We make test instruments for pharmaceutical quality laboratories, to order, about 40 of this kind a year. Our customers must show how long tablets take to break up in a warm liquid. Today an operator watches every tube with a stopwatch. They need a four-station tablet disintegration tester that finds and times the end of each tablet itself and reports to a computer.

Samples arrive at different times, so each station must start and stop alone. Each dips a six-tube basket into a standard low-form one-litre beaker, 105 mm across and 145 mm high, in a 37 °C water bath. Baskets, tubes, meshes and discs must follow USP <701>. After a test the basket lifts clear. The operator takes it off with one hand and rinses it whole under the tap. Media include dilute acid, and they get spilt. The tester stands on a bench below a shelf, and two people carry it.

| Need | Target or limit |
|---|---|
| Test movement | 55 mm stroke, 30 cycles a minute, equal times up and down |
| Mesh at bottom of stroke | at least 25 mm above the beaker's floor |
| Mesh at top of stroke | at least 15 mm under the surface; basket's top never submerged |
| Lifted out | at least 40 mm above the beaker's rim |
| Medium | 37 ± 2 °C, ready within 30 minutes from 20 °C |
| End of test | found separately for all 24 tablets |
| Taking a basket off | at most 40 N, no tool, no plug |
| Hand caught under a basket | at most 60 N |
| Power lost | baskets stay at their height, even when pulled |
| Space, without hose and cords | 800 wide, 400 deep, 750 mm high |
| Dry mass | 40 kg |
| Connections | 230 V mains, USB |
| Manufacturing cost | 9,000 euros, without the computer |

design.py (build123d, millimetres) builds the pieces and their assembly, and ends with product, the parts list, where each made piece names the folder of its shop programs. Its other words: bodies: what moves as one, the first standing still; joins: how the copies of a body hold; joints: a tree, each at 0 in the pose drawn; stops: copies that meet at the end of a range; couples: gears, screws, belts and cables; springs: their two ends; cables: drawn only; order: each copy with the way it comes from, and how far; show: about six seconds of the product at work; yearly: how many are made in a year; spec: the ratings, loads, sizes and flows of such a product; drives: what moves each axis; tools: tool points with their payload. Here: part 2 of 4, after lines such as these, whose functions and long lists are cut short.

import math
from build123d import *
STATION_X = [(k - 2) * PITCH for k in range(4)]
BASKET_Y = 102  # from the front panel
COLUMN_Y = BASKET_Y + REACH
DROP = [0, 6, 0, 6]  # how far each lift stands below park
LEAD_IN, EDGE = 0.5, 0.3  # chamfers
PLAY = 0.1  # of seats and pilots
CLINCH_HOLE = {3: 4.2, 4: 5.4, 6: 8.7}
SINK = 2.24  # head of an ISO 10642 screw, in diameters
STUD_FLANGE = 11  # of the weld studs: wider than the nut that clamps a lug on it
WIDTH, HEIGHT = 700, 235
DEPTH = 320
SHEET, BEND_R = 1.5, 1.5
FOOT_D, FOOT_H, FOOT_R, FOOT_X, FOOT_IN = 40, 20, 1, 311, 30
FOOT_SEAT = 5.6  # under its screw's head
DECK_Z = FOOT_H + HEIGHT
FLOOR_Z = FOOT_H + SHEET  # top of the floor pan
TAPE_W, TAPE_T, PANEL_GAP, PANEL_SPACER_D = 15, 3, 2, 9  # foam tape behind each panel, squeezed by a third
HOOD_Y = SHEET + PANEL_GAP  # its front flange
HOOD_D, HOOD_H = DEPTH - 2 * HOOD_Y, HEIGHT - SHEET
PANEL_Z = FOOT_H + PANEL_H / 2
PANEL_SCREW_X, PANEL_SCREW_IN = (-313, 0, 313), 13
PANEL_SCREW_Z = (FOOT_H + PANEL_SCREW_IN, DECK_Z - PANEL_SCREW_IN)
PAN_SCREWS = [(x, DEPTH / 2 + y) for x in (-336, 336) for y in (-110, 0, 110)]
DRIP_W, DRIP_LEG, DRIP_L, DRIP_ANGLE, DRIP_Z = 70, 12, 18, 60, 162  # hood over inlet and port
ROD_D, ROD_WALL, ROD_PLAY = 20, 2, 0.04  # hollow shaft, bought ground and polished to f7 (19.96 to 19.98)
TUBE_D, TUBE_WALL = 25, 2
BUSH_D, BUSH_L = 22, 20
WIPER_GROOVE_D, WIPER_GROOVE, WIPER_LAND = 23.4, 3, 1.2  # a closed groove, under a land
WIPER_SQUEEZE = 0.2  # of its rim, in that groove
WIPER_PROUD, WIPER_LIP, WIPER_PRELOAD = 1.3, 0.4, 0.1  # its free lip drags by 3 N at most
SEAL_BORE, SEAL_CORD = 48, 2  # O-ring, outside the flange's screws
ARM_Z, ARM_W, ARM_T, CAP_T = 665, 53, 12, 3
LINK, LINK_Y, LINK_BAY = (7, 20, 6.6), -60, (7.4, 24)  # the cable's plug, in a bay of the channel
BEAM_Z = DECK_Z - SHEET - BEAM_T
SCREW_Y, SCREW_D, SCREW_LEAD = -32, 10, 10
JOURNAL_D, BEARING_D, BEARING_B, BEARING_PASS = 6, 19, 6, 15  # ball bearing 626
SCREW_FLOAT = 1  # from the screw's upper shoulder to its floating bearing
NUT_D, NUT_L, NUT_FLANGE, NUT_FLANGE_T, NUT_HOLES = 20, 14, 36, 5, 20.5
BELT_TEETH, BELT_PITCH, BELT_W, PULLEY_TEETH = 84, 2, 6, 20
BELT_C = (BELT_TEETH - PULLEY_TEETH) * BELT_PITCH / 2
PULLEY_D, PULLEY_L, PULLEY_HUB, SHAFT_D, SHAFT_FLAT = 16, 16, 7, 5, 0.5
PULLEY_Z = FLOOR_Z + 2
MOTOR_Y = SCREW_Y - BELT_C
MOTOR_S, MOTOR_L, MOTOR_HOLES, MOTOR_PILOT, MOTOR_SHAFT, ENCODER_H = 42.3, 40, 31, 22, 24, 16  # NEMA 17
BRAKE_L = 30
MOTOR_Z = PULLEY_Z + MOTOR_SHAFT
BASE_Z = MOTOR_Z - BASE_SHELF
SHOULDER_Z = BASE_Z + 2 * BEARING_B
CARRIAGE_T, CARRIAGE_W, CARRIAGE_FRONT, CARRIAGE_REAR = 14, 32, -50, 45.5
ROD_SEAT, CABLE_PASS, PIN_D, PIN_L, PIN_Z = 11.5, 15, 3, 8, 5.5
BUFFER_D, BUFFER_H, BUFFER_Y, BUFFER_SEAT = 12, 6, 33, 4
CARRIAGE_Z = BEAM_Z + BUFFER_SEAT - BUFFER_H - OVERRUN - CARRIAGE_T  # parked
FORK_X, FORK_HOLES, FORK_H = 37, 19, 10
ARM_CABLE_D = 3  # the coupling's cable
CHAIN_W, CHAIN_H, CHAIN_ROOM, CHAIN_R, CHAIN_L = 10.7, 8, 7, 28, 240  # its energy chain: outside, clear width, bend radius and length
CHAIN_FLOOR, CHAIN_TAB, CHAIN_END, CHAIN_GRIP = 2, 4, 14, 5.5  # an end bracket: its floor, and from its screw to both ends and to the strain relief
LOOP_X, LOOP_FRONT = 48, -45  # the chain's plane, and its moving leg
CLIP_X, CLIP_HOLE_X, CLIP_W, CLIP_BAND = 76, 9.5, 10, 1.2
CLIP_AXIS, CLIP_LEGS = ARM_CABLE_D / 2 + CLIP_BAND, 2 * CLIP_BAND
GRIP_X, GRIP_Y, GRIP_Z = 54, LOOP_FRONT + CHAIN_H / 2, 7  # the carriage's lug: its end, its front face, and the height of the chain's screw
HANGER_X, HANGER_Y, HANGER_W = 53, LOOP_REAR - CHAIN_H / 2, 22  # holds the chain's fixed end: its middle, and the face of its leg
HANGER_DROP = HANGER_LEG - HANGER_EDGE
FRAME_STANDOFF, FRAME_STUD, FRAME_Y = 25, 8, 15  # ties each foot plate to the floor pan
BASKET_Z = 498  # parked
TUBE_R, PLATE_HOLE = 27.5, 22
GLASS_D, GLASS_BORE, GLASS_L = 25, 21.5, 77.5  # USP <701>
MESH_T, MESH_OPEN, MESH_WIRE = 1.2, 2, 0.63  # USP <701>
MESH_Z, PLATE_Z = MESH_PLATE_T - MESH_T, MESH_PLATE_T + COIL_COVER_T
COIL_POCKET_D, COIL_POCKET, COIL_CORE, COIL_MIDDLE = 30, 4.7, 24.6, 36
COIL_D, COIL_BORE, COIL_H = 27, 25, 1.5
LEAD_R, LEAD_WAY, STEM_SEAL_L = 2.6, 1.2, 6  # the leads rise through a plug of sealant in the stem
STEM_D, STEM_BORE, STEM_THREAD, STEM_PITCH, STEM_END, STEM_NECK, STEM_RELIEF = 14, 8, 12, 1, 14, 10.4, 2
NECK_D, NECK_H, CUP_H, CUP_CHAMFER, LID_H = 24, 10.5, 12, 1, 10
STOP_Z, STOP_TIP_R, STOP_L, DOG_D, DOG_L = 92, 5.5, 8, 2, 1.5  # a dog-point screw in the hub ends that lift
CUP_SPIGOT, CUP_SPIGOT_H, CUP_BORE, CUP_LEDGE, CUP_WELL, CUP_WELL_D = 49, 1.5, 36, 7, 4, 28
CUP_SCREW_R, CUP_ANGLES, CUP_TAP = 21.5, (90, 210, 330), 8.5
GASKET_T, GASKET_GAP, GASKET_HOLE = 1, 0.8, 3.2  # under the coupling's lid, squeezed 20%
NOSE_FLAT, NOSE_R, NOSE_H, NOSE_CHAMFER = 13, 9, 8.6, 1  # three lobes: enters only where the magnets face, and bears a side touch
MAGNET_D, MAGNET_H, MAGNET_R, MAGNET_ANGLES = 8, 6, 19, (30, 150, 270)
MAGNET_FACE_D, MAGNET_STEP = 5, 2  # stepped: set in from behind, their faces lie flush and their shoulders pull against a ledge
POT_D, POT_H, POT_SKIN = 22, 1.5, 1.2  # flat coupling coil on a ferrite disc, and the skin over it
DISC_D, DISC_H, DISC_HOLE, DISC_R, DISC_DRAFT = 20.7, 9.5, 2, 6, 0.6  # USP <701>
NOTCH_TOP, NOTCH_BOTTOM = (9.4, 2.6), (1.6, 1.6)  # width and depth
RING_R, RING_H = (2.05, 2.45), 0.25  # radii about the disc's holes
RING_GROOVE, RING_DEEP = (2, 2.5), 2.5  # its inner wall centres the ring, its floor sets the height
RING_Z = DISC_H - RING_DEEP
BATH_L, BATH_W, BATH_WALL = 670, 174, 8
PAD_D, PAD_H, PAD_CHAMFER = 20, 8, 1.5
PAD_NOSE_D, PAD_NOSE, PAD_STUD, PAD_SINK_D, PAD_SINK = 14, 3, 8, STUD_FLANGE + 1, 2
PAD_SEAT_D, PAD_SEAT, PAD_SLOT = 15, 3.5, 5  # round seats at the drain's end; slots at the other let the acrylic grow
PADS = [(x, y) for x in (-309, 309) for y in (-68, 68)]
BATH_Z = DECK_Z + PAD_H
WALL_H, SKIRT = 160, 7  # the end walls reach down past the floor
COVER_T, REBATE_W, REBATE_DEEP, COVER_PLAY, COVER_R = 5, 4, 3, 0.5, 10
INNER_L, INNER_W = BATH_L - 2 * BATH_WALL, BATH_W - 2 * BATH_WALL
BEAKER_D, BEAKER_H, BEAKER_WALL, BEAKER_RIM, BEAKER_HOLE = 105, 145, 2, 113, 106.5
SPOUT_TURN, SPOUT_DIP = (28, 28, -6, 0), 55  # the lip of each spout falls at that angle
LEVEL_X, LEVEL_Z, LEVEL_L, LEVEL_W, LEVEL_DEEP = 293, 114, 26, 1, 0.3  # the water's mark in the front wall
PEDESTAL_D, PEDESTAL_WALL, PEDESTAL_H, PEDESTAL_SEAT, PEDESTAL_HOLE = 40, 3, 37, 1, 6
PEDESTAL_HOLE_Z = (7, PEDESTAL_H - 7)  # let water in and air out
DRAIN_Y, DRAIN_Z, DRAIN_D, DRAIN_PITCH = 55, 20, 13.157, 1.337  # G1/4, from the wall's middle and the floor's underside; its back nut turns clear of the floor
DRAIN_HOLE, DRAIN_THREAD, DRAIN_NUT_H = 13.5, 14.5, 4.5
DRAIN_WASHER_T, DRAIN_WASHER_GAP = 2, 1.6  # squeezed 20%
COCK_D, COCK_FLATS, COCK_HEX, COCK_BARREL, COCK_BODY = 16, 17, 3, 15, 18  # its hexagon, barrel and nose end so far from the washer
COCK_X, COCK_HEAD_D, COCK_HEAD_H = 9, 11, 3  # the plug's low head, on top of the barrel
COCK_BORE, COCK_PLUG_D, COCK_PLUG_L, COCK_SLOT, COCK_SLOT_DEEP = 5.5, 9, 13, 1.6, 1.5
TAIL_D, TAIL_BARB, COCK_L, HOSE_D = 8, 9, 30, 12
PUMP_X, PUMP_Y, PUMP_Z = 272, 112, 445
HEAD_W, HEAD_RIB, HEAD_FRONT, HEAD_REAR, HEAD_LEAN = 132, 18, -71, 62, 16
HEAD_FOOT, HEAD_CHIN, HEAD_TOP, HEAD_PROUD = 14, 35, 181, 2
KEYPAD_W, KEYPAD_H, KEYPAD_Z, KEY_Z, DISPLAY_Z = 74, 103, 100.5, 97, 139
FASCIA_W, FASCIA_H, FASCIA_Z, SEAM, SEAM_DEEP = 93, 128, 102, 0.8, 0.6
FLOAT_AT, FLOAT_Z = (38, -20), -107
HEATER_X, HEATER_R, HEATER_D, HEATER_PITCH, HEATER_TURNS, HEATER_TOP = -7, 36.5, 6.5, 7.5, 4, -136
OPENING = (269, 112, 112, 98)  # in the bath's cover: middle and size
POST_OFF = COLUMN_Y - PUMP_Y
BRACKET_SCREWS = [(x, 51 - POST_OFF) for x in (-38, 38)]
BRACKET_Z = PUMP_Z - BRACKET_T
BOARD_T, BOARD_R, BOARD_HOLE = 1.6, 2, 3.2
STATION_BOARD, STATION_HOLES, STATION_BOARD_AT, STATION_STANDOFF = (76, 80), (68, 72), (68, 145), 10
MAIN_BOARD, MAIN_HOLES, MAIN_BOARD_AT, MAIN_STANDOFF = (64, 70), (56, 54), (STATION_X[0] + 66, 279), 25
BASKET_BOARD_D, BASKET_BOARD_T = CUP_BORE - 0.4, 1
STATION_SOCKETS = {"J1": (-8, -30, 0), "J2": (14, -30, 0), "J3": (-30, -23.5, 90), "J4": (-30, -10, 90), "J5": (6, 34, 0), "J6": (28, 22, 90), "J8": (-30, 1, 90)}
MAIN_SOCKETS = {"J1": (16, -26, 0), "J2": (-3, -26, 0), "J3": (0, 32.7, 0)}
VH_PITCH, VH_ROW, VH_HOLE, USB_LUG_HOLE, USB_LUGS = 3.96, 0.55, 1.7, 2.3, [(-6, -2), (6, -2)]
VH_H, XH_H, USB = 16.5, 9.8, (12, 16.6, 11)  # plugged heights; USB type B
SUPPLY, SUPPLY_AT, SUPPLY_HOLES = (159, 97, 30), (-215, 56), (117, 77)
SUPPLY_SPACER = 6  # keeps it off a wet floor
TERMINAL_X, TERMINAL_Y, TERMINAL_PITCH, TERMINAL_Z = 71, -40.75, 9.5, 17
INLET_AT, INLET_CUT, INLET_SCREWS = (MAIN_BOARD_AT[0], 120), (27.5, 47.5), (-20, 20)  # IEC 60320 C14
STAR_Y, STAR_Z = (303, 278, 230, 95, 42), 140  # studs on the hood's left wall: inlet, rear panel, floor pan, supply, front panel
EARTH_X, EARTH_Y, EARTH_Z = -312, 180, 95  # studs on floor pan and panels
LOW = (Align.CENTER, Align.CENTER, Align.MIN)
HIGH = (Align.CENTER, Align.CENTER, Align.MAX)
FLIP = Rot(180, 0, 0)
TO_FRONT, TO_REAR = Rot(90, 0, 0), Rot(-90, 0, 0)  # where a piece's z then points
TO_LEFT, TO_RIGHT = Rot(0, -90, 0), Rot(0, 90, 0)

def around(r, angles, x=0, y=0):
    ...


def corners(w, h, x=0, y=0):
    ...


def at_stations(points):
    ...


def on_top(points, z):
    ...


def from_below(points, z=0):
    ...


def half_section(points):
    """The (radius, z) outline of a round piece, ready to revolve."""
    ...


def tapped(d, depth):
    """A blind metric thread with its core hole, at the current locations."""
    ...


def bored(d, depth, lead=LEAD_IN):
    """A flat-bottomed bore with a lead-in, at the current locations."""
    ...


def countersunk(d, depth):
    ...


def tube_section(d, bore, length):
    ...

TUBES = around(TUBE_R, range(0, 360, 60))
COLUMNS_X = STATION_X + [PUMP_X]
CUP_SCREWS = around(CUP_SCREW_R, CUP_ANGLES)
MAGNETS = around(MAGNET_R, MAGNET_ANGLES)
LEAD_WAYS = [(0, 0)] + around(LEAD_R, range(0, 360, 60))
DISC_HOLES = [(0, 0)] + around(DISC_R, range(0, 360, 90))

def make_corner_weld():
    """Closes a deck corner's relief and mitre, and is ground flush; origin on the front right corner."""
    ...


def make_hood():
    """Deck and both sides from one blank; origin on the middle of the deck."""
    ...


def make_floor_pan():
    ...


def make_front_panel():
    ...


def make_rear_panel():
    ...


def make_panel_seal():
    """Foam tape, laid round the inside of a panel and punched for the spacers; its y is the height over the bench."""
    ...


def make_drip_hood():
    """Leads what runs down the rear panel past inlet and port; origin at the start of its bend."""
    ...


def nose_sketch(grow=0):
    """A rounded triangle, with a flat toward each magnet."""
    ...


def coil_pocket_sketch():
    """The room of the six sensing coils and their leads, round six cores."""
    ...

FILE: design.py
CUP_TOP = CUP_H + CUP_SPIGOT_H


def make_coupling_cup():
    """Holds the basket board; origin on its underside, above the neck."""
    r, n, s, t, c = ARM_W / 2, NECK_D / 2, CUP_SPIGOT / 2, STEM_THREAD / 2, CUP_CHAMFER
    with BuildPart() as cup:
        revolve(half_section([(t, -NECK_H), (n - c, -NECK_H), (n, c - NECK_H), (n, 0), (r - c, 0), (r, c), (r, CUP_H), (s, CUP_H), (s, CUP_TOP - LEAD_IN), (s - LEAD_IN, CUP_TOP), (t, CUP_TOP)]), Axis.Z)
        with Locations((0, 0, CUP_TOP)):
            bored(CUP_BORE, CUP_TOP - CUP_LEDGE, 0)
            bored(CUP_WELL_D, CUP_TOP - CUP_WELL, 0)
            with Locations(*CUP_SCREWS):
                tapped(3, CUP_TAP)
    return cup.part


def make_lid_gasket():
    """Seals the board's room; the lid's screws pass through it into blind holes."""
    with BuildPart() as gasket:
        with BuildSketch():
            Circle(CUP_SPIGOT / 2)
            Circle(CUP_BORE / 2, mode=Mode.SUBTRACT)
            with Locations(*CUP_SCREWS):
                Circle(GASKET_HOLE / 2, mode=Mode.SUBTRACT)
        extrude(amount=GASKET_T)
    return gasket.part


LID_RECESS = CUP_SPIGOT_H + GASKET_GAP
LID_POT_DEEP = LID_H + NOSE_H - POT_SKIN
LID_MAGNET_DEEP = LID_H - LID_RECESS - MAGNET_STEP


def make_coupling_lid():
    with BuildPart() as lid:
        Cylinder(ARM_W / 2, LID_H, align=LOW)
        chamfer(lid.edges().group_by(Axis.Z)[-1], LEAD_IN)
        extrude(Pos(0, 0, LID_H) * nose_sketch(), NOSE_H)
        chamfer(lid.edges().group_by(Axis.Z)[-1], NOSE_CHAMFER)
        with Locations(FLIP):
            bored(CUP_SPIGOT + PLAY, LID_RECESS, EDGE)
        with Locations(Pos(0, 0, LID_RECESS) * FLIP):
            bored(POT_D + PLAY, LID_POT_DEEP - LID_RECESS)
        with Locations(*from_below(MAGNETS, LID_RECESS)):  # they open inside the gasket's outer land
            bored(MAGNET_D + PLAY, LID_MAGNET_DEEP, EDGE)
            bored(MAGNET_FACE_D + PLAY, LID_H - LID_RECESS, 0)
        with Locations(*on_top(CUP_SCREWS, LID_H)):
            countersunk(3, LID_H)
    return lid.part


def ring_sketch(inner, outer):
    """A band that runs outside the disc's holes and inside its notches."""
    side = DISC_R * math.sqrt(2)
    with BuildSketch() as band:
        RectangleRounded(side + 2 * outer, side + 2 * outer, outer, rotation=45)
        RectangleRounded(side + 2 * inner, side + 2 * inner, inner, rotation=45, mode=Mode.SUBTRACT)
    return band.sketch


def make_disc_ring():
    with BuildPart() as ring:
        extrude(ring_sketch(*RING_R), RING_H)
    return ring.part


DISC_LEAN = DISC_H * math.tan(math.radians(DISC_DRAFT))  # the draft stays within the standard's limits


def make_disc():
    """The pharmacopoeia's disc, with a groove in its top for the copper ring."""
    with BuildPart() as disc:
        Cone((DISC_D + DISC_LEAN) / 2, (DISC_D - DISC_LEAN) / 2, DISC_H, align=LOW)
        with Locations(*DISC_HOLES):
            Cone((DISC_HOLE + DISC_LEAN) / 2, (DISC_HOLE - DISC_LEAN) / 2, DISC_H, align=LOW, mode=Mode.SUBTRACT)
        with BuildPart(mode=Mode.PRIVATE) as notch:
            for z, (w, deep) in ((0, NOTCH_BOTTOM), (DISC_H, NOTCH_TOP)):
                with BuildSketch(Plane.XY.offset(z)):
                    with Locations((DISC_D / 2 - deep, 0)):
                        Rectangle(4, w, align=(Align.MIN, Align.CENTER))
            loft(ruled=True)
        with PolarLocations(0, 4, start_angle=45):
            add(notch.part, mode=Mode.SUBTRACT)
        extrude(Pos(0, 0, RING_Z) * ring_sketch(*RING_GROOVE), RING_DEEP, mode=Mode.SUBTRACT)
    return disc.part


# ================================================================ bath; each wall lies flat, its inner face up
def make_bath_side():
    with BuildPart() as wall:
        Box(INNER_L, WALL_H, BATH_WALL, align=(Align.CENTER, Align.MIN, Align.MIN))
        with Locations((0, WALL_H, BATH_WALL)):  # rebate for the cover
            Box(INNER_L, 2 * REBATE_DEEP, REBATE_W, align=HIGH, mode=Mode.SUBTRACT)
    return wall.part


def make_bath_front():
    with BuildPart() as wall:
        add(make_bath_side())
        with BuildSketch(Plane.XY.offset(BATH_WALL)):
            with Locations((-LEVEL_X, LEVEL_Z)):
                SlotOverall(LEVEL_L, LEVEL_W)
        extrude(amount=-LEVEL_DEEP, mode=Mode.SUBTRACT)
    return wall.part


def end_rebate_sketch():
    with BuildSketch() as rebate:
        with Locations((0, WALL_H + REBATE_DEEP)):
            RectangleRounded(INNER_W + 2 * REBATE_W, 4 * REBATE_DEEP, 2.5)
    return rebate.sketch


def make_bath_end():
    with BuildPart() as wall:
        with Locations((0, -SKIRT)):
            Box(BATH_W, WALL_H + SKIRT, BATH_WALL, align=(Align.CENTER, Align.MIN, Align.MIN))
        extrude(Pos(0, 0, BATH_WALL) * end_rebate_sketch(), -REBATE_W, mode=Mode.SUBTRACT)
    return wall.part


def make_bath_drain_end():
    with BuildPart() as wall:
        add(make_bath_end())
        with Locations((DRAIN_Y, DRAIN_Z)):
            Hole(DRAIN_HOLE / 2)
    return wall.part


def pad_seats_sketch():
    with BuildSketch() as seats:
        with Locations(*PADS[:2]):
            Circle(PAD_SEAT_D / 2)
        with Locations(*PADS[2:]):
            SlotCenterToCenter(PAD_SLOT, PAD_SEAT_D)
    return seats.sketch


def make_bath_floor():
    with BuildPart() as floor:
        Box(INNER_L, INNER_W, BATH_WALL, align=LOW)
        with Locations(*[(x, 0, BATH_WALL) for x in STATION_X]):
            bored(PEDESTAL_D + 2 * PLAY, PEDESTAL_SEAT, 0)
        extrude(pad_seats_sketch(), PAD_SEAT, mode=Mode.SUBTRACT)
    return floor.part


PAD_TOP = PAD_H + PAD_NOSE


def make_bath_pad():
    """Screwed onto a stud on the deck; its nose locates the bath under the baskets."""
    r, n = PAD_D / 2, PAD_NOSE_D / 2
    with BuildPart() as pad:
        revolve(half_section([(0, 0), (r - PAD_CHAMFER, 0), (r, PAD_CHAMFER), (r, PAD_H), (n, PAD_H), (n, PAD_TOP - PAD_CHAMFER), (n - PAD_CHAMFER, PAD_TOP), (0, PAD_TOP)]), Axis.Z)
        with Locations(FLIP):
            CounterBoreHole(4 / 2, PAD_SINK_D / 2, PAD_SINK)
    return pad.part


def make_bath_cover():
    with BuildPart() as cover:
        with BuildSketch():
            RectangleRounded(INNER_L + 2 * (REBATE_W - COVER_PLAY), INNER_W + 2 * (REBATE_W - COVER_PLAY), COVER_R)
            with Locations(*at_stations([(0, 0)])):
                Circle(BEAKER_HOLE / 2, mode=Mode.SUBTRACT)
            with Locations((OPENING[0], OPENING[1] - BASKET_Y)):
                RectangleRounded(*OPENING[2:], 10, mode=Mode.SUBTRACT)
        extrude(amount=COVER_T)
    return cover.part


def make_pedestal():
    with BuildPart() as pedestal:
        revolve(tube_section(PEDESTAL_D, PEDESTAL_D - 2 * PEDESTAL_WALL, PEDESTAL_H), Axis.Z)
        chamfer(pedestal.edges().filter_by(GeomType.CIRCLE).group_by(SortBy.RADIUS)[-1], EDGE)
        with Locations(*[Pos(0, PEDESTAL_D / 2, z) * TO_REAR for z in PEDESTAL_HOLE_Z]):
            bored(PEDESTAL_HOLE, PEDESTAL_D / 2, 0)
    return pedestal.part


# ================================================================ boards
def power_pins(place, poles):
    return [(place[0] + (k - (poles - 1) / 2) * VH_PITCH, place[1] + VH_ROW) for k in range(poles)]


def board(size, holes, pins, lugs=()):
    """A bare board with the holes of its screws, power sockets and shield lugs."""
    with BuildPart() as bare:
        with BuildSketch():
            RectangleRounded(*size, BOARD_R)
            for d, places in ((BOARD_HOLE, corners(*holes)), (VH_HOLE, pins), (USB_LUG_HOLE, lugs)):
                if places:
                    with Locations(*places):
                        Circle(d / 2, mode=Mode.SUBTRACT)
        extrude(amount=BOARD_T)
    return bare.part


def make_station_board():
    return board(STATION_BOARD, STATION_HOLES, power_pins(STATION_SOCKETS["J1"], 4) + power_pins(STATION_SOCKETS["J2"], 4))


def make_main_board():
    x, y, _ = MAIN_SOCKETS["J3"]
    return board(MAIN_BOARD, MAIN_HOLES, power_pins(MAIN_SOCKETS["J1"], 2) + power_pins(MAIN_SOCKETS["J2"], 4), [(x + u, y + v) for u, v in USB_LUGS])


def make_basket_board():
    with BuildPart() as bare:
        Cylinder(BASKET_BOARD_D / 2, BASKET_BOARD_T, align=LOW)
    return bare.part


# ================================================================ bought: standard parts
def hexagon_socket(z, across, depth):
    extrude(Pos(0, 0, z) * Face(Wire.make_polygon(around(across / math.sqrt(3), range(0, 360, 60)))), -depth, mode=Mode.SUBTRACT)


def shank(d, length):
    return [(0, -length), (0.38 * d, -length), (d / 2, 0.12 * d - length)]


def make_cap_screw(d, length):  # ISO 4762
    head, key = {3: (5.5, 2.5), 4: (7, 3), 5: (8.5, 4), 6: (10, 5)}[d]
    with BuildPart() as screw:
        revolve(half_section([*shank(d, length), (d / 2, 0), (head / 2, 0), (head / 2, 0.9 * d), (head / 2 - 0.1 * d, d), (0, d)]), Axis.Z)
        hexagon_socket(d, key, 0.55 * d)
    return screw.part


def make_sunk_screw(d, length):  # ISO 10642
    with BuildPart() as screw:
        revolve(half_section([*shank(d, length), (d / 2, (1 - SINK) * d / 2), (SINK * d / 2, 0), (0, 0)]), Axis.Z)
        hexagon_socket(0, {2.5: 1.5, 3: 2, 4: 2.5}[d], 0.42 * d)
    return screw.part


def make_pan_head(d):
    across, high = {3: (5.6, 2.4), 4: (8, 3.1)}[d]
    with BuildPart() as head:
        Cylinder(across / 2, high, align=LOW)
        fillet(head.edges().group_by(Axis.Z)[-1], 0.55 * high)
        with Locations(Pos(0, 0, high), Pos(0, 0, high) * Rot(0, 0, 90)):
            Box(1.05 * d, 0.22 * d, 0.55 * high, align=HIGH, mode=Mode.SUBTRACT)
    return head.part


def make_pan_screw(d, length):  # ISO 7045
    with BuildPart() as screw:
        add(make_pan_head(d))
        revolve(half_section([*shank(d, length), (d / 2, 0), (0, 0)]), Axis.Z)
    return screw.part


def make_clinch_nut(d):
    body, high = {3: (6.3, 1.5), 4: (7.9, 2), 6: (11, 4)}[d]
    with BuildPart() as nut:
        revolve(half_section([(d / 2, -0.9), (CLINCH_HOLE[d] / 2, -0.9), (CLINCH_HOLE[d] / 2, 0), (body / 2, 0), (body / 2, high), (d / 2, high)]), Axis.Z)
    return nut.part


def make_ring(d, bore, length):
    """Standoffs, bushes, bearing rings, coils and glass tubes."""
    with BuildPart() as ring:
        revolve(tube_section(d, bore, length), Axis.Z)
    return ring.part


def make_slug(d, length, edge):
    """Pins, flat coils and potted sensors."""
    with BuildPart() as slug:
        Cylinder(d / 2, length, align=LOW)
        chamfer(slug.edges().filter_by(GeomType.CIRCLE), edge)
    return slug.part


def make_thin_nut():  # ISO 4035 M6
    with BuildPart() as nut:
        with BuildSketch():
            RegularPolygon(5, 6, major_radius=False)
        extrude(amount=3)
        revolve(half_section([(3, 0), (5, 0), (5.8, 0.6), (5.8, 2.4), (5, 3), (3, 3)]), Axis.Z, mode=Mode.INTERSECT)
    return nut.part


def make_flange_nut():  # M4, serrated
    with BuildPart() as nut:
        with BuildSketch():
            RegularPolygon(3.5, 6, major_radius=False)
        extrude(amount=4.6)
        Cylinder(5, 0.8, align=LOW)
        Hole(2)
    return nut.part


def make_weld_stud(length):  # M4, tip ignition, with a large flange
    with BuildPart() as stud:
        revolve(half_section([(0, 0), (STUD_FLANGE / 2, 0), (STUD_FLANGE / 2, 1), (2, 1), (2, length - 0.4), (1.6, length), (0, length)]), Axis.Z)
    return stud.part


def make_frame_standoff():  # M4, male and female; origin under its stud
    with BuildPart() as standoff:
        with BuildSketch():
            RegularPolygon(3.5, 6, major_radius=False)
        extrude(amount=-FRAME_STANDOFF)
        Cylinder(2, FRAME_STUD, align=LOW)
        chamfer(standoff.edges().group_by(Axis.Z)[-1], 0.4)
        with Locations(Pos(0, 0, -FRAME_STANDOFF) * FLIP):
            bored(4, FRAME_STUD, 0)
    return standoff.part


LUG_END, LUG_AXIS = 12, 2


def make_earth_lug():
    with BuildPart() as lug:
        with BuildSketch():
            Circle(4.25)
            Rectangle(7.6, 3.4, align=(Align.MIN, Align.CENTER))
            Circle(2.15, mode=Mode.SUBTRACT)
        extrude(amount=0.8)
        with BuildSketch(Plane.YZ.offset(LUG_END)):
            with Locations((0, LUG_AXIS)):
                Circle(2)
                Circle(1.2, mode=Mode.SUBTRACT)
        extrude(amount=-5)
    return lug.part


def make_o_ring():
    with BuildPart() as ring:
        Torus((SEAL_BORE + SEAL_CORD) / 2, SEAL_CORD / 2)
    return ring.part


def make_post_plug():
    bore = TUBE_D - 2 * TUBE_WALL
    with BuildPart() as plug:
        Cylinder(TUBE_D / 2, 4, align=LOW)
        fillet(plug.edges().group_by(Axis.Z)[-1], 1.6)
        Cylinder(bore / 2 - 1.2, 13, align=HIGH)
        with Locations(*[(0, 0, -13 * k / 4.6) for k in range(1, 5)]):  # ribs
            Cylinder(bore / 2, 0.9, align=LOW)
        Cylinder(bore / 2 - 2.8, 13, align=HIGH, mode=Mode.SUBTRACT)
    return plug.part


def make_wiper():
    """Origin on the groove's floor. Its heel stays clear of the rod; only the thin lip, above the tube, touches it."""
    seat, heel, neck = WIPER_GROOVE_D / 2 + WIPER_SQUEEZE, ROD_D / 2 + 0.4, BUSH_D / 2 - PLAY
    lip, top = (ROD_D - ROD_PLAY) / 2 - WIPER_PRELOAD, WIPER_GROOVE + WIPER_LAND + WIPER_PROUD
    with BuildPart() as wiper:
        revolve(half_section([(heel, 0), (seat, 0), (seat, WIPER_GROOVE), (neck, WIPER_GROOVE), (neck, WIPER_GROOVE + WIPER_LAND), (lip + WIPER_LIP, top), (lip, top), (heel, WIPER_GROOVE + 0.6)]), Axis.Z)
    return wiper.part


def make_bumper(d, tip, high):
    with BuildPart() as bumper:
        Cone(tip / 2, d / 2, high, align=HIGH)
        fillet(bumper.edges().group_by(Axis.Z)[0], 0.3 * high)
    return bumper.part


def make_foot():
    with BuildPart() as foot:
        Cylinder(FOOT_D / 2, FOOT_H, align=HIGH)
        fillet(foot.edges().group_by(Axis.Z)[0], FOOT_R)
        with Locations(Pos(0, 0, -FOOT_H) * FLIP):
            CounterBoreHole(3.2, 6.5, FOOT_H - FOOT_SEAT)
    return foot.part


def make_shoulder_screw(d, length):  # M4
    """Origin where its shoulder seats."""
    m, tip, head, high, key = 4, 8, 9, 4, 2.5
    neck, top = 0.375 * m, length + high
    with BuildPart() as screw:
        revolve(half_section([*shank(m, tip), (m / 2, -m / 2), (neck, -m / 2), (neck, 0), (d / 2, 0), (d / 2, length), (head / 2, length), (head / 2, top - 0.1 * high), (head / 2 - 0.1 * high, top), (0, top)]), Axis.Z)
        hexagon_socket(top, key, high / 2)
    return screw.part


def make_clip(d, hole_x):  # nylon P-clip
    r = d / 2 + CLIP_BAND
    with BuildPart() as clip:
        with BuildSketch(Plane.XZ):
            with Locations((0, r)):
                Circle(r)
            Rectangle(hole_x + 5, CLIP_LEGS, align=(Align.MIN, Align.MIN))
            with Locations((0, r)):
                Circle(d / 2, mode=Mode.SUBTRACT)
        extrude(amount=CLIP_W / 2, both=True)
        with Locations((hole_x, 0)):
            Hole(2.2)
    return clip.part


# ================================================================ bought: drive parts
def motor_block(top, tall):
    with BuildPart() as block:
        with Locations((0, 0, top)):
            Box(MOTOR_S, MOTOR_S, tall, align=HIGH)
        chamfer(block.edges().filter_by(Axis.Z), 4.5)
    return block.part


def make_motor_caps():
    with BuildPart() as caps:
        add(motor_block(0, 8))
        add(motor_block(9 - MOTOR_L, 9))
        Cylinder(MOTOR_PILOT / 2, 2, align=LOW)
        with Locations((0, 0, 2)):
            bored(SHAFT_D + 0.1, 9, 0)
        with Locations(*corners(MOTOR_HOLES, MOTOR_HOLES)):
            bored(3, 4.5, 0)
    return caps.part


def make_motor_stator():
    return motor_block(-8, MOTOR_L - 17)


def make_motor_brake():
    return motor_block(-MOTOR_L, BRAKE_L)


def make_motor_encoder():
    with BuildPart() as encoder:
        add(motor_block(-MOTOR_L - BRAKE_L, ENCODER_H))
        chamfer(encoder.edges().group_by(Axis.Z)[0], 1.5)
    return encoder.part


def make_motor_shaft():
    with BuildPart() as shaft:
        revolve(half_section([(0, -6.8), (SHAFT_D / 2, -6.8), (SHAFT_D / 2, MOTOR_SHAFT - 0.3), (SHAFT_D / 2 - 0.3, MOTOR_SHAFT), (0, MOTOR_SHAFT)]), Axis.Z)
        with Locations((SHAFT_D / 2, 0, MOTOR_SHAFT)):
            Box(2 * SHAFT_FLAT, SHAFT_D, 15, align=HIGH, mode=Mode.SUBTRACT)
    return shaft.part


SCREW_L, SCREW_TAIL = BEAM_Z - SCREW_FLOAT - SHOULDER_Z, SHOULDER_Z - PULLEY_Z


def make_lead_screw():
    """Origin at the shoulder that stands on the fixed bearings."""
    j, s, top = JOURNAL_D / 2, SHAFT_D / 2, SCREW_L + SCREW_FLOAT + BEARING_B
    with BuildPart() as screw:
        revolve(half_section([(0, -SCREW_TAIL), (s - 0.3, -SCREW_TAIL), (s, 0.3 - SCREW_TAIL), (s, PULLEY_L - SCREW_TAIL), (j, PULLEY_L - SCREW_TAIL), (j, 0), (4, 0), (SCREW_D / 2, 1), (SCREW_D / 2, SCREW_L - 1), (4, SCREW_L), (j, SCREW_L), (j, top - 0.4), (j - 0.4, top), (0, top)]), Axis.Z)
        with Locations((s, 0, -SCREW_TAIL)):
            Box(2 * SHAFT_FLAT, SHAFT_D, 15, align=LOW, mode=Mode.SUBTRACT)
    return screw.part


def make_lead_nut():
    with BuildPart() as nut:
        Cylinder(NUT_D / 2, NUT_L, align=LOW)
        chamfer(nut.edges().group_by(Axis.Z)[-1], LEAD_IN)
        Cylinder(NUT_FLANGE / 2, NUT_FLANGE_T, align=HIGH)
        Hole(SCREW_D / 2)
        with Locations(*corners(NUT_HOLES, NUT_HOLES)):
            bored(3, NUT_FLANGE_T, 0)
    return nut.part


def make_pulley():  # GT2, hub end on z = 0
    with BuildPart() as pulley:
        with BuildSketch():
            Circle(12.22 / 2)
            with PolarLocations(12.22 / 2, PULLEY_TEETH):
                SlotOverall(1.5, 1.2, mode=Mode.SUBTRACT)
        extrude(amount=PULLEY_L)
        Cylinder(PULLEY_D / 2, PULLEY_HUB + 1, align=LOW)
        with Locations((0, 0, PULLEY_L)):
            Cylinder(PULLEY_D / 2, 1, align=HIGH)
        Hole(SHAFT_D / 2)
        with Locations(Pos(PULLEY_D / 2, 0, PULLEY_HUB / 2) * TO_RIGHT):
            bored(3, PULLEY_D / 2, 0)
    return pulley.part


def make_set_screw():  # ISO 4026 M3 x 5
    with BuildPart() as screw:
        revolve(half_section([*shank(3, 5), (1.5, 0), (0, 0)]), Axis.Z)
        hexagon_socket(0, 1.5, 2)
    return screw.part


def make_stop_screw():  # ISO 4028 M3 x 8
    with BuildPart() as screw:
        revolve(half_section([(0, 0), (DOG_D / 2, 0), (DOG_D / 2, DOG_L), (1.5, DOG_L + 0.5), (1.5, STOP_L), (0, STOP_L)]), Axis.Z)
        hexagon_socket(STOP_L, 1.5, 2)
    return screw.part


def make_belt():
    pitch_d = PULLEY_TEETH * BELT_PITCH / math.pi
    with BuildPart() as belt:
        with BuildSketch():
            SlotCenterToCenter(BELT_C, pitch_d + 0.75, rotation=90)
            SlotCenterToCenter(BELT_C, 12.22, rotation=90, mode=Mode.SUBTRACT)
        extrude(amount=BELT_W / 2, both=True)
    return belt.part

def make_light_barrier():
    """Origin on the face that is screwed to the beam, between its screws; the fork opens toward -x."""
    with BuildPart() as fork:
        with BuildSketch():
            SlotCenterToCenter(FORK_HOLES, 7, rotation=90)
            with Locations((-7.5, 0)):
                Rectangle(31, 13)
            with Locations((-17, 0)):
                Rectangle(12, 5, mode=Mode.SUBTRACT)
            with Locations((0, -FORK_HOLES / 2), (0, FORK_HOLES / 2)):
                Circle(1.6, mode=Mode.SUBTRACT)
        extrude(amount=-FORK_H)
    return fork.part


def make_chain_bracket():
    """Origin under its screw; the chain leaves along -y."""
    with BuildPart() as bracket:
        with Locations((0, (CHAIN_TAB - CHAIN_END) / 2)):
            Box(CHAIN_W, CHAIN_TAB + CHAIN_END, CHAIN_H, align=LOW)
            with Locations((0, 0, CHAIN_FLOOR)):
                Box(CHAIN_ROOM, CHAIN_TAB + CHAIN_END, CHAIN_H, align=LOW, mode=Mode.SUBTRACT)
        with BuildSketch(Plane.XZ.offset(CHAIN_GRIP)):  # strain relief: the cable is pressed in through its slit
            with Locations((0, CHAIN_H / 2)):
                Rectangle(CHAIN_W, CHAIN_H)
                Circle(ARM_CABLE_D / 2, mode=Mode.SUBTRACT)
                Rectangle(0.7 * ARM_CABLE_D, CHAIN_H, align=(Align.CENTER, Align.MIN), mode=Mode.SUBTRACT)
        extrude(amount=CHAIN_FLOOR / 2, both=True)
        with Locations((0, 0, CHAIN_FLOOR)):
            countersunk(3, CHAIN_FLOOR)
    return bracket.part


# ================================================================ bought: electrics
def make_supply():
    (length, width, high), step = SUPPLY, 17
    terminals = [(TERMINAL_X, TERMINAL_Y + k * TERMINAL_PITCH) for k in range(7)]
    with BuildPart() as supply:
        Box(length, width, 1.5, align=LOW)
        with Locations((-step / 2, 0)):
            Box(length - step, width, high, align=LOW)
        with Locations((TERMINAL_X - 1, TERMINAL_Y + 3 * TERMINAL_PITCH)):
            Box(step - 2, 7 * TERMINAL_PITCH, TERMINAL_Z, align=LOW)
            with GridLocations(1, TERMINAL_PITCH, 1, 8):
                Box(step - 2, 1.5, high - 5, align=LOW)
        with Locations(*on_top(terminals, TERMINAL_Z)):
            Cylinder(3.3, 2.5, align=LOW)
        with Locations((-step / 2, 0, high)):
            with GridLocations(12, 1, 10, 1):
                Box(4, width - 20, 2, align=HIGH, mode=Mode.SUBTRACT)
        with Locations(*from_below(corners(*SUPPLY_HOLES))):
            bored(3, 3.5, 0)
    return supply.part


INLET_TABS = {"L": (-7, -15.5), "N": (7, -15.5), "PE": (0, -11.5), "L in": (-4, 10.5), "N in": (4, 10.5), "L out": (-4, 17.5), "N out": (4, 17.5)}
INLET_BEHIND, SWITCH_Y = 32, 14


def make_inlet():
    with BuildPart() as inlet:
        with BuildSketch():
            RectangleRounded(31, 51.5, 2)
            SlotCenterToCenter(INLET_SCREWS[1] - INLET_SCREWS[0], 10)
        extrude(amount=3)
        with BuildSketch():
            RectangleRounded(INLET_CUT[0] - 0.4, INLET_CUT[1] - 0.4, 2.3)
        extrude(amount=-24)
        with BuildSketch(Plane.XY.offset(3)):
            with Locations((0, -13.5)):
                Polygon((-12.3, -8.3), (12.3, -8.3), (12.3, 3.3), (7.3, 8.3), (-7.3, 8.3), (-12.3, 3.3), align=None)
            with Locations(*list(INLET_TABS.values())[:3]):
                Rectangle(2, 4, mode=Mode.SUBTRACT)
        extrude(amount=-16.5, mode=Mode.SUBTRACT)
        with Locations(*on_top(INLET_TABS.values(), -INLET_BEHIND)):
            Box(0.8, 4.8, 9, align=LOW)
        with Locations((0, SWITCH_Y, 3)):
            Box(19.2, 13, 18, mode=Mode.SUBTRACT)
        with BuildSketch(Plane.XY.offset(3)):  # fuse drawer
            Rectangle(24, 8)
            Rectangle(23, 7, mode=Mode.SUBTRACT)
        extrude(amount=-1.5, mode=Mode.SUBTRACT)
        with Locations(*[(x, 0, 3) for x in INLET_SCREWS]):
            countersunk(3, 3)
    return inlet.part


def make_rocker():
    with BuildPart() as rocker:
        with BuildSketch(Plane.XZ):
            Polygon((-8.8, 3.2), (0, 1.8), (8.8, 3.2), (8.2, -3), (-8.2, -3), align=None)
        extrude(amount=6.4, both=True)
    return rocker.part


def make_connector(poles, pitch):
    """A keyed board socket with its plug in it."""
    length, width, high = (poles * pitch, 8.5, VH_H) if pitch > 3 else (poles * pitch + 2.4, 5.75, XH_H)
    with BuildPart() as connector:
        Box(length, width, 0.7 * high, align=LOW)
        Box(length - 1.6, width - 1.6, high, align=LOW)
        with Locations((0, -width / 2, 0.3 * high)):  # the key
            Box(1.2, 1.6, 0.4 * high, align=LOW, mode=Mode.SUBTRACT)
    return connector.part


def make_arm_plug():
    """A keyed in-line plug in its socket."""
    with BuildPart() as plug:
        Box(*LINK, align=LOW)
        chamfer(plug.edges().filter_by(Axis.Z), LEAD_IN)
        with Locations((0, 0, LINK[2])):  # the latch's recess
            Box(3, 8, 1, align=HIGH, mode=Mode.SUBTRACT)
    return plug.part


def make_usb_socket():
    with BuildPart() as socket:
        Box(*USB, align=LOW)
        with BuildSketch(Plane.XZ.offset(-USB[1] / 2)):
            with Locations((0, USB[2] / 2)):
                Polygon((-4.2, -3.9), (4.2, -3.9), (4.2, 2.4), (2.7, 3.9), (-2.7, 3.9), (-4.2, 2.4), align=None)
                Rectangle(5.6, 3.2, mode=Mode.SUBTRACT)
        extrude(amount=9, mode=Mode.SUBTRACT)
    return socket.part


# ================================================================ bought: basket and bath
def make_mesh():
    step = MESH_OPEN + MESH_WIRE
    cells = [(i * step, j * step) for i in range(-4, 5) for j in range(-4, 5) if math.hypot(i, j) * step < PLATE_HOLE / 2 - 0.8]
    with BuildPart() as mesh:
        with BuildSketch():
            Circle(GLASS_D / 2)
            with Locations(*cells):
                Rectangle(MESH_OPEN, MESH_OPEN, mode=Mode.SUBTRACT)
        extrude(amount=MESH_T)
    return mesh.part


def make_potting():
    """Fills the lower plate's pocket round the coils and their leads"""
    with BuildPart() as potting:
        extrude(Pos(0, 0, PLATE_Z) * coil_pocket_sketch(), COIL_POCKET - PLATE_Z, dir=(0, 0, 1))
        with Locations(*on_top(TUBES, COIL_POCKET)):
            bored(COIL_D, COIL_H, 0)
        with Locations(*[Pos(0, 0, COIL_POCKET) * Rot(0, 0, a) for a in (*range(0, 360, 60), 270)]):
            Box(TUBE_R - COIL_D / 2 + 0.3, LEAD_WAY, LEAD_WAY, align=(Align.MIN, Align.CENTER, Align.MAX), mode=Mode.SUBTRACT)
    return potting.part


def make_stem_seal():
    """Sets round the leads in the stem's foot, and dams the potting"""
    with BuildPart() as seal:
        Cylinder(STEM_BORE / 2, STEM_SEAL_L, align=LOW)
        with Locations(*LEAD_WAYS):
            Hole(LEAD_WAY / 2)
    return seal.part


def make_ring_seal():
    """Fills a disc's groove round its ring"""
    with BuildPart() as seal:
        extrude(ring_sketch(*RING_GROOVE), RING_DEEP)
        extrude(ring_sketch(RING_GROOVE[0], RING_R[1]), RING_H, mode=Mode.SUBTRACT)
    return seal.part


def make_magnet():
    """Origin on the pole face that meets its mate."""
    with BuildPart() as magnet:
        Cylinder(MAGNET_FACE_D / 2, MAGNET_STEP, align=LOW)
        with Locations((0, 0, MAGNET_STEP)):
            Cylinder(MAGNET_D / 2, MAGNET_H - MAGNET_STEP, align=LOW)
        rims = magnet.edges().filter_by(GeomType.CIRCLE).group_by(Axis.Z)
        chamfer(rims[0] + rims[-1], 0.2)
    return magnet.part


def make_magnet_seal():
    """Fills a pocket of the arm over its magnet"""
    with BuildPart() as seal:
        Cylinder((MAGNET_D + PLAY) / 2, ARM_T - MAGNET_H, align=LOW)
    return seal.part


def make_beaker():
    """1000 ml, low form; the spout points to -y."""
    r, flare, spout = BEAKER_D / 2, BEAKER_H - 14, BEAKER_H - 22

    def shell(inset):
        with BuildPart() as solid:
            with BuildSketch(Plane.XZ):
                with BuildLine():
                    Polyline((BEAKER_RIM / 2 - inset, BEAKER_H), (0, BEAKER_H), (0, inset), (r - 12, inset))
                    RadiusArc((r - 12, inset), (r - inset, 12), inset - 12)
                    Line((r - inset, 12), (r - inset, flare))
                    TangentArc((r - inset, flare), (BEAKER_RIM / 2 - inset, BEAKER_H), tangent=(0, 1))
                make_face()
            revolve(axis=Axis.Z)
            for z, y, size in ((spout, r - 9, 7), (BEAKER_H, r - 2, 16)):
                with BuildSketch(Plane.XY.offset(z)):
                    with Locations((0, -y)):
                        Circle(size - inset)
            loft(ruled=True)
        return solid.part

    with BuildPart() as beaker:
        add(shell(0))
        add(shell(BEAKER_WALL), mode=Mode.SUBTRACT)
        with Locations(Pos(0, -r, BEAKER_H) * Rot(SPOUT_DIP, 0, 0)):  # the spout's lip
            Box(BEAKER_D, 40, 20, align=(Align.CENTER, Align.MAX, Align.MIN), mode=Mode.SUBTRACT)
        for ml in range(200, 950, 50):  # graduation
            with BuildSketch(Plane.XZ.rotated((0, 0, -75))):
                with Locations((r, BEAKER_WALL + ml * 1000 / (math.pi * (r - BEAKER_WALL) ** 2))):
                    Rectangle(0.6, 0.7)
            revolve(axis=Axis.Z, revolution_arc={0: 20, 100: 12}.get(ml % 200, 7), mode=Mode.SUBTRACT)
    return beaker.part


def make_drain_cock():
    """Origin on the shoulder that presses the washer; its z runs outward, and its y upward."""
    t, r, tail, barb, step = DRAIN_D / 2, COCK_D / 2, TAIL_D / 2, TAIL_BARB / 2, (COCK_L - COCK_BODY) / 3
    barbs = [point for k in (1, 2) for point in ((tail, COCK_BODY + k * step), (barb, COCK_BODY + k * step))]
    with BuildPart() as cock:
        revolve(half_section([(0, -DRAIN_THREAD), (t, -DRAIN_THREAD), (t, 0), (r, 0), (r, COCK_BARREL), (HOSE_D / 2, COCK_BODY), (tail, COCK_BODY), *barbs, (tail - EDGE, COCK_L), (0, COCK_L)]), Axis.Z)
        with BuildSketch():
            RegularPolygon(COCK_FLATS / 2, 6, major_radius=False)
        extrude(amount=COCK_HEX)
        with Locations(Pos(0, 0, COCK_X) * TO_REAR):  # the plug's boss
            Cylinder(COCK_HEAD_D / 2, r, align=LOW)
        Hole(COCK_BORE / 2)
        with Locations(Pos(0, r, COCK_X) * TO_REAR):
            bored(COCK_PLUG_D, COCK_PLUG_L, 0)
    return cock.part


def make_drain_nut():  # G1/4
    with BuildPart() as nut:
        with BuildSketch():
            RegularPolygon(COCK_FLATS / 2, 6, major_radius=False)
            Circle(DRAIN_D / 2, mode=Mode.SUBTRACT)
        extrude(amount=DRAIN_NUT_H)
    return nut.part


def make_drain_plug():
    """The cock's plug, drawn shut; a coin in the slot of its head turns it."""
    with BuildPart() as plug:
        with Locations((0, 0, COCK_D / 2)):
            Cylinder(COCK_PLUG_D / 2, COCK_PLUG_L, align=HIGH)
            Cylinder(COCK_HEAD_D / 2, COCK_HEAD_H, align=LOW)
        chamfer(plug.edges().group_by(Axis.Z)[-1], LEAD_IN)
        with Locations((0, 0, COCK_D / 2 + COCK_HEAD_H)):
            Box(COCK_HEAD_D, COCK_SLOT, COCK_SLOT_DEEP, align=HIGH, mode=Mode.SUBTRACT)
        with Locations(TO_RIGHT):
            Cylinder(COCK_BORE / 2, COCK_PLUG_D, mode=Mode.SUBTRACT)
    return plug.part


# ================================================================ bought: immersion circulator
def head_profile(grow):
    """The head as seen from the side."""
    front, top = HEAD_FRONT - grow, HEAD_TOP + grow
    with BuildSketch(Plane.YZ) as side:
        Polygon((front, HEAD_CHIN), (front + 17, HEAD_FOOT - min(grow, 0)), (HEAD_REAR + grow, HEAD_FOOT - min(grow, 0)), (HEAD_REAR - HEAD_LEAN + grow, top), (front, top), align=None)
        fillet(side.vertices().group_by(Axis.Y)[-1].sort_by(Axis.X)[0], 10 + grow)
        fillet(side.vertices().group_by(Axis.Y)[-1].sort_by(Axis.X)[-1], 4)
        if grow:
            fillet([v for v in side.vertices() if abs(v.Y - HEAD_CHIN) < 0.1], 22)
    return side.sketch


def head_face(x, z, out=0):
    """A place on the head's front, its z pointing outward."""
    return Pos(x, HEAD_FRONT - out, z) * TO_FRONT


def keypad_sketch():
    with BuildSketch() as keypad:
        RectangleRounded(KEYPAD_W, KEYPAD_H, 2.5)
        with Locations((-KEYPAD_W / 2 - 1, -KEYPAD_H / 2 - 1)):
            Circle(13.5, mode=Mode.SUBTRACT)
    return keypad.sketch


SWITCH_AT = Pos(HEAD_W / 2 - HEAD_RIB / 2, HEAD_FRONT + 4, HEAD_TOP - 4)


def make_circulator_case():
    with BuildPart() as case:
        extrude(head_profile(0), HEAD_W / 2 - HEAD_RIB, both=True)
        for side in (-1, 1):
            with BuildPart() as rib:
                extrude(Pos(side * (HEAD_W - HEAD_RIB) / 2, 0, 0) * head_profile(HEAD_PROUD), HEAD_RIB / 2, both=True)
                fillet(rib.faces().sort_by(Axis.X)[0 if side < 0 else -1].edges(), 1.8)
            extrude(Pos(side * HEAD_W / 2, 0, 0) * head_profile(-0.5), 1, both=True, mode=Mode.SUBTRACT)
        extrude(head_profile(-3), HEAD_W / 2 - 3, both=True, mode=Mode.SUBTRACT)
        with Locations((0, 0, HEAD_FOOT)):
            Cylinder(40, 4, align=LOW, mode=Mode.SUBTRACT)
        with BuildSketch(head_face(0, FASCIA_Z)):  # seam of the front plate
            RectangleRounded(FASCIA_W + SEAM, FASCIA_H + SEAM, 1 + SEAM)
            RectangleRounded(FASCIA_W - SEAM, FASCIA_H - SEAM, 1, mode=Mode.SUBTRACT)
        extrude(amount=-SEAM_DEEP, mode=Mode.SUBTRACT)
        with Locations(*[head_face(HEAD_W / 2 - HEAD_RIB / 2, z, HEAD_PROUD) for z in (152, 155, 158)]):  # grip lines
            Box(8, 0.8, 0.8, mode=Mode.SUBTRACT)
        with Locations(*[Pos(x, HEAD_REAR - HEAD_LEAN / 2, 120) for x in range(-36, 37, 8)]):  # vents
            Box(3, 20, 50, mode=Mode.SUBTRACT)
        with Locations(SWITCH_AT):
            Box(11, 14, 14, mode=Mode.SUBTRACT)
        with Locations(GRIP_AT):
            Cylinder(7, 12, mode=Mode.SUBTRACT)
    return case.part


def make_circulator_side():
    with BuildPart() as side:
        extrude(head_profile(-0.5), 0.5, both=True)
    return side.part


def make_circulator_switch():
    with BuildPart() as switch:
        Box(11, 14, 14)
        chamfer(switch.edges().filter_by(Axis.X).group_by(Axis.Z)[-1].sort_by(Axis.Y)[0], 4)
    return switch.part


DISPLAY = (52, 17)


def make_circulator_keypad():
    with BuildPart() as keypad:
        extrude(keypad_sketch(), 0.6)
        with Locations((0, DISPLAY_Z - KEYPAD_Z)):
            Box(*DISPLAY, 2, mode=Mode.SUBTRACT)
    return keypad.part


def make_circulator_display():
    with BuildPart() as display:
        Box(*DISPLAY, 0.6, align=LOW)
        with BuildSketch(Plane.XY.offset(0.6)):  # four digits
            with GridLocations(12.7, 1, 4, 1):
                Rectangle(8, 14)
            with GridLocations(12.7, 6, 4, 2):
                Rectangle(4, 4, mode=Mode.SUBTRACT)
        extrude(amount=-0.3, mode=Mode.SUBTRACT)
    return display.part


def make_circulator_keys():
    with BuildPart() as keys:
        with BuildSketch():
            Circle(19)
            Circle(9, mode=Mode.SUBTRACT)
            Polygon((0, 0), (-30, 12), (-30, -30), (30, -30), (30, 12), align=None, mode=Mode.SUBTRACT)
            Rectangle(3, 40, mode=Mode.SUBTRACT)
            Circle(7)
        extrude(amount=0.7)
        with BuildSketch():  # the rim of the key field
            Circle(19)
            Circle(18, mode=Mode.SUBTRACT)
            with Locations((0, 8)):
                Rectangle(40, 12, align=(Align.CENTER, Align.MIN), mode=Mode.SUBTRACT)
        extrude(amount=0.3)
    return keys.part


VOLUTE_Z, VOLUTE_H, VOLUTE_R, VOLUTE_SEAM = -131, 19, 33, 11
VOLUTE_BOSSES, VOLUTE_BOSS_TOP = around(VOLUTE_R, range(70, 360, 90)), VOLUTE_Z + VOLUTE_H - 2
STEM_SCREWS = [Rot(0, 0, -25) * Pos(0, -r, z) * TO_FRONT for r, z in ((11.6, -74), (18.6, -102))]  # on the pump column and its collar


def make_circulator_base():
    """Base plate, pump column and volute in one moulding."""
    top = VOLUTE_Z + VOLUTE_H
    with BuildPart() as base:
        with BuildSketch():
            with Locations((0, 7)):
                RectangleRounded(122, 112, 8)
        extrude(amount=HEAD_FOOT)
        revolve(half_section([(0, 0), (24, 0), (24, -8), (12, -8), (12, -86), (19, -86), (19, -89), (23, -89), (23, -94), (18, -94), (20, top + 3), (30, top), (VOLUTE_R, top - 4), (VOLUTE_R, VOLUTE_Z + 2), (31, VOLUTE_Z), (0, VOLUTE_Z)]), Axis.Z)
        with Locations(*on_top(VOLUTE_BOSSES, VOLUTE_BOSS_TOP)):
            Cylinder(5.5, VOLUTE_BOSS_TOP - VOLUTE_Z, align=HIGH)
        with BuildSketch(Plane.XY.offset(VOLUTE_Z + VOLUTE_SEAM)):  # seam between the volute and its cover
            Circle(VOLUTE_R + 6)
            Circle(VOLUTE_R - SEAM_DEEP, mode=Mode.SUBTRACT)
            with Locations(*VOLUTE_BOSSES):
                Circle(5.5 - SEAM_DEEP, mode=Mode.SUBTRACT)
        extrude(amount=SEAM, mode=Mode.SUBTRACT)
        with Locations((0, 0, -94)):
            with PolarLocations(18, 6, start_angle=0):  # ribs
                Box(6, 2.5, 17, align=HIGH)
        with Locations(Pos(30, 6, VOLUTE_Z + 10) * TO_FRONT):  # outlet
            Cylinder(10, 26, align=LOW)
        with Locations(*STEM_SCREWS, *on_top(VOLUTE_BOSSES, VOLUTE_BOSS_TOP)):  # seats of the screw heads
            Cylinder(3, 6, align=LOW, mode=Mode.SUBTRACT)
        with Locations((-30, -14, top - 6)):  # flow lever
            Box(26, 8, 6, align=HIGH)
        with Locations(*on_top([FLOAT_AT], 0)):
            Cylinder(9.5, 9, align=HIGH)
        with Locations((0, 0, VOLUTE_Z + 3)):
            Cylinder(26, 12, align=LOW, mode=Mode.SUBTRACT)
        with Locations(Pos(30, -20, VOLUTE_Z + 10) * TO_FRONT):
            bored(13, 22, 0)
        with Locations(*from_below([(0, 0)], VOLUTE_Z)):  # inlet
            bored(20, 4, 0)
        Hole(3.1)
        with Locations(*from_below([(x, y + POST_OFF) for x, y in BRACKET_SCREWS])):
            bored(5, 11, 0)
    return base.part


def make_circulator_screw_heads():
    """On the volute's bosses, the pump column, its collar and the underside of the base."""
    with BuildPart() as heads:
        with Locations(*on_top(VOLUTE_BOSSES, VOLUTE_BOSS_TOP), *STEM_SCREWS, *from_below([(29, 0)])):
            add(make_pan_head(3))
    return heads.part


def make_circulator_heater():
    """Two legs and four turns of tubular element."""
    bend, run_out, ends = 9, 16, []
    with BuildPart() as heater:
        with BuildLine() as path:
            coil = Helix(HEATER_PITCH, HEATER_TURNS * HEATER_PITCH, HEATER_R, center=(HEATER_X, 0, HEATER_TOP), direction=(0, 0, -1), lefthand=True)
            tail = Line(coil @ 1, coil @ 1 + (coil % 1) * run_out)
            for start, way in ((coil @ 0, -(coil % 0)), (tail @ 1, tail % 1)):
                level = Vector(way.X, way.Y, 0).normalized()
                foot = start + (level.cross(Vector(0, 0, 1)).cross(way) + level) * bend
                TangentArc(start, foot, tangent=way)
                ends.append(Line(foot, (foot.X, foot.Y, 0)) @ 1)
        with BuildSketch():
            with Locations(ends[-1]):
                Circle(HEATER_D / 2)
        sweep(path=path.wire())
        with Locations(*ends):  # glands
            Cylinder(4.8, 8, align=HIGH)
    return heater.part


def make_circulator_probes():
    """Float stem, working sensor and safety sensor."""
    with BuildPart() as probes:
        with Locations(*on_top([FLOAT_AT], -9)):
            Cylinder(3.5, -FLOAT_Z - 9, align=HIGH)
        with Locations((*FLOAT_AT, FLOAT_Z)):
            Cylinder(7, 1.2, align=HIGH)
        with Locations((-50, -27, 0)):
            Cylinder(1.5, 110, align=HIGH)
        with Locations((-26, 33, 0)):
            Cylinder(2, 125, align=HIGH)
    return probes.part


def make_pump_motor():
    with BuildPart() as motor:
        revolve(half_section([(3.05, 0), (30, 0), (30, 10), (36, 10), (36, 44), (14, 54), (3.05, 54)]), Axis.Z)
    return motor.part


def make_pump_rotor():
    """Shaft, impeller and cooling fan."""
    with BuildPart() as rotor:
        with Locations((0, 0, VOLUTE_Z + 5)):
            Cylinder(3, 80 - VOLUTE_Z, align=LOW)
            with PolarLocations(12.5, 6):
                Box(22, 1.5, 7, align=LOW)
        with Locations((0, 0, VOLUTE_Z + 12)):
            Cylinder(24, 1.5, align=LOW)
        with Locations((0, 0, 74)):
            Cylinder(9, 10, align=LOW)
            with PolarLocations(19, 5):
                Box(24, 1.2, 10, rotation=(35, 0, 0), align=LOW)
    return rotor.part


CORD_D, PLUG_D, PLUG_L, GRIP_L = 8, 39.5, 62, 14
GRIP_AT = Pos(20, HEAD_REAR - 2, 36) * TO_REAR


def make_circulator_cord_grip():
    with BuildPart() as grip:
        revolve(half_section([(CORD_D / 2, -5), (7, -5), (7, 1), (9, 1), (9, 4), (5.5, GRIP_L), (CORD_D / 2, GRIP_L)]), Axis.Z)
    return grip.part


def make_circulator_plug():  # CEE 7/7
    with BuildPart() as plug:
        revolve(half_section([(0, 0), (18.4, 0), (18.4, 17.5), (PLUG_D / 2, 17.5), (PLUG_D / 2, 21.5), (9, 38), (6.4, 38), (4.8, PLUG_L), (0, PLUG_L)]), Axis.Z)
        with Locations((-9.5, 0), (9.5, 0)):
            Cylinder(2.4, 19, align=HIGH)
        with Locations((0, -18.4), (0, 18.4)):  # channels for the socket's earth clips
            Box(9, 5, 17.5, align=LOW, mode=Mode.SUBTRACT)
    return plug.part


def make_circulator_board():
    with BuildPart() as control:
        Box(90, 115, 4, align=HIGH)
        with Locations((0, -25, -4), (-22, 25, -4), (22, 25, -4)):
            Box(28, 24, 12, align=HIGH)
    return control.part


# ================================================================ places
COLUMNS = [Pos(x, COLUMN_Y) for x in COLUMNS_X]
STATIONS = COLUMNS[:4]
LIFTS = [Pos(x, COLUMN_Y, -drop) for x, drop in zip(STATION_X, DROP)]
BASKETS = [Pos(x, BASKET_Y, BASKET_Z - drop) for x, drop in zip(STATION_X, DROP)]
BATH = Pos(0, BASKET_Y, BATH_Z)
PUMP = Pos(PUMP_X, PUMP_Y, PUMP_Z)
BRACKET = Pos(PUMP_X, COLUMN_Y, BRACKET_Z)
MOTOR = Pos(0, MOTOR_Y, MOTOR_Z) * FLIP
PULLEYS = [Pos(0, y, PULLEY_Z + PULLEY_L) * FLIP for y in (SCREW_Y, MOTOR_Y)]
BEARINGS = [Pos(0, SCREW_Y, z) for z in (BASE_Z, BASE_Z + BEARING_B, BEAM_Z)]
AXLE = Pos(0, CARRIAGE_REAR, CARRIAGE_Z + CARRIAGE_T / 2) * TO_REAR
DRAIN = BATH * Pos(-BATH_L / 2 - DRAIN_WASHER_GAP, DRAIN_Y, DRAIN_Z) * Rot(0, 0, -90) * TO_FRONT
INLET = Pos(INLET_AT[0], DEPTH, INLET_AT[1]) * Rot(0, 0, 180) * TO_FRONT
STATION_BOARDS = [Pos(x + STATION_BOARD_AT[0], STATION_BOARD_AT[1], FOOT_H + STATION_STANDOFF) for x in STATION_X]
MAIN_BOARD_PLACE = Pos(*MAIN_BOARD_AT, FOOT_H + MAIN_STANDOFF)
PLUG = Pos(90, DEPTH + 30, PLUG_D / 2) * TO_RIGHT  # lies behind the housing
EARTH_POINTS = [  # on the rear panel, floor pan and front panel, then the star on the hood; the wire leaves along each one's x
    Pos(EARTH_X, DEPTH - SHEET, EARTH_Z) * TO_FRONT * Rot(0, 0, -90),
    Pos(EARTH_X, EARTH_Y, FLOOR_Z) * Rot(0, 0, 90),
    Pos(EARTH_X, SHEET, EARTH_Z) * TO_REAR * Rot(0, 0, 90),
    *[Pos(SHEET - WIDTH / 2, y, STAR_Z) * TO_RIGHT for y in STAR_Y],
]
DECK_CORNERS = [Pos(0, DEPTH / 2, DECK_Z) * Rot(0, 0, a) * Pos(x, -HOOD_D / 2) * Rot(0, b, 0) for a in (0, 180) for x, b in ((WIDTH / 2, 0), (-WIDTH / 2, -90))]
PANEL_GAPS = [Pos(0, y) * TO_FRONT for y in (SHEET + PANEL_GAP / 2, DEPTH - SHEET - PANEL_GAP / 2)]
SUPPLY_PLACE = Pos(*SUPPLY_AT, FLOOR_Z + SUPPLY_SPACER)
MOVING_END = Pos(LOOP_X, GRIP_Y, CARRIAGE_Z + GRIP_Z) * TO_FRONT
FIXED_END = Pos(LOOP_X, HANGER_Y, BEAM_Z - HANGER_DROP) * Rot(0, 0, 180) * TO_FRONT
PANEL_SCREWS = [(x, z) for z in PANEL_SCREW_Z for x in PANEL_SCREW_X]


def each(frames, places, piece):
    """A copy of the piece at each place of each frame, frame by frame."""
    return [frame * place * piece for frame in frames for place in (places if isinstance(places, list) else [places])]


def socket(sockets, ref):
    x, y, turn = sockets[ref]
    return Pos(x, y, BOARD_T) * Rot(0, 0, turn)


if __name__ == "__main__":
    HERE = [Pos()]
    clinch_nut, panel_screw = make_clinch_nut(4), make_pan_screw(4, 8)
    sunk_16, cap_8, board_screw = make_sunk_screw(4, 16), make_cap_screw(3, 8), make_pan_screw(3, 6)
    magnet, pot_coil, pin = make_magnet(), make_slug(POT_D, POT_H, 0.2), make_slug(PIN_D, PIN_L, 0.3)
    sunk_8, chain_bracket, small_clinch_nut = make_sunk_screw(3, 8), make_chain_bracket(), make_clinch_nut(3)
    buffer, bus_connector, xh4 = make_bumper(BUFFER_D, 9.3, BUFFER_H), make_connector(4, VH_PITCH), make_connector(4, 2.5)
    assembly = Compound(children=[
        # housing
        Pos(0, DEPTH / 2, DECK_Z) * make_hood(),  # Hood-1
        *each(DECK_CORNERS, Pos(), make_corner_weld()),  # Corner weld
        Pos(0, DEPTH / 2, FOOT_H) * make_floor_pan(),  # Floor pan-1
        Pos(0, SHEET, PANEL_Z) * TO_FRONT * make_front_panel(),  # Front panel-1
        Pos(0, DEPTH, PANEL_Z) * TO_FRONT * make_rear_panel(),  # Rear panel-1
        Pos(INLET_AT[0], DEPTH, DRIP_Z) * TO_REAR * make_drip_hood(),  # Drip hood-1
        *each(PANEL_GAPS, Pos(), make_panel_seal()),  # Panel seal
        *each(PANEL_GAPS, on_top(PANEL_SCREWS, -PANEL_GAP / 2), make_ring(PANEL_SPACER_D, 4.3, PANEL_GAP)),  # Panel spacer
        *[Pos(x, HOOD_Y + SHEET, z) * TO_REAR * clinch_nut for x, z in PANEL_SCREWS],  # Clinch nut M4
        *[Pos(x, DEPTH - HOOD_Y - SHEET, z) * TO_FRONT * clinch_nut for x, z in PANEL_SCREWS],  # Clinch nut M4
        *each(HERE, on_top(PAN_SCREWS, FLOOR_Z + SHEET), clinch_nut),  # Clinch nut M4
        *[Pos(x, 0, z) * TO_FRONT * panel_screw for x, z in PANEL_SCREWS],  # Panel screw
        *[Pos(x, DEPTH, z) * TO_REAR * panel_screw for x, z in PANEL_SCREWS],  # Panel screw
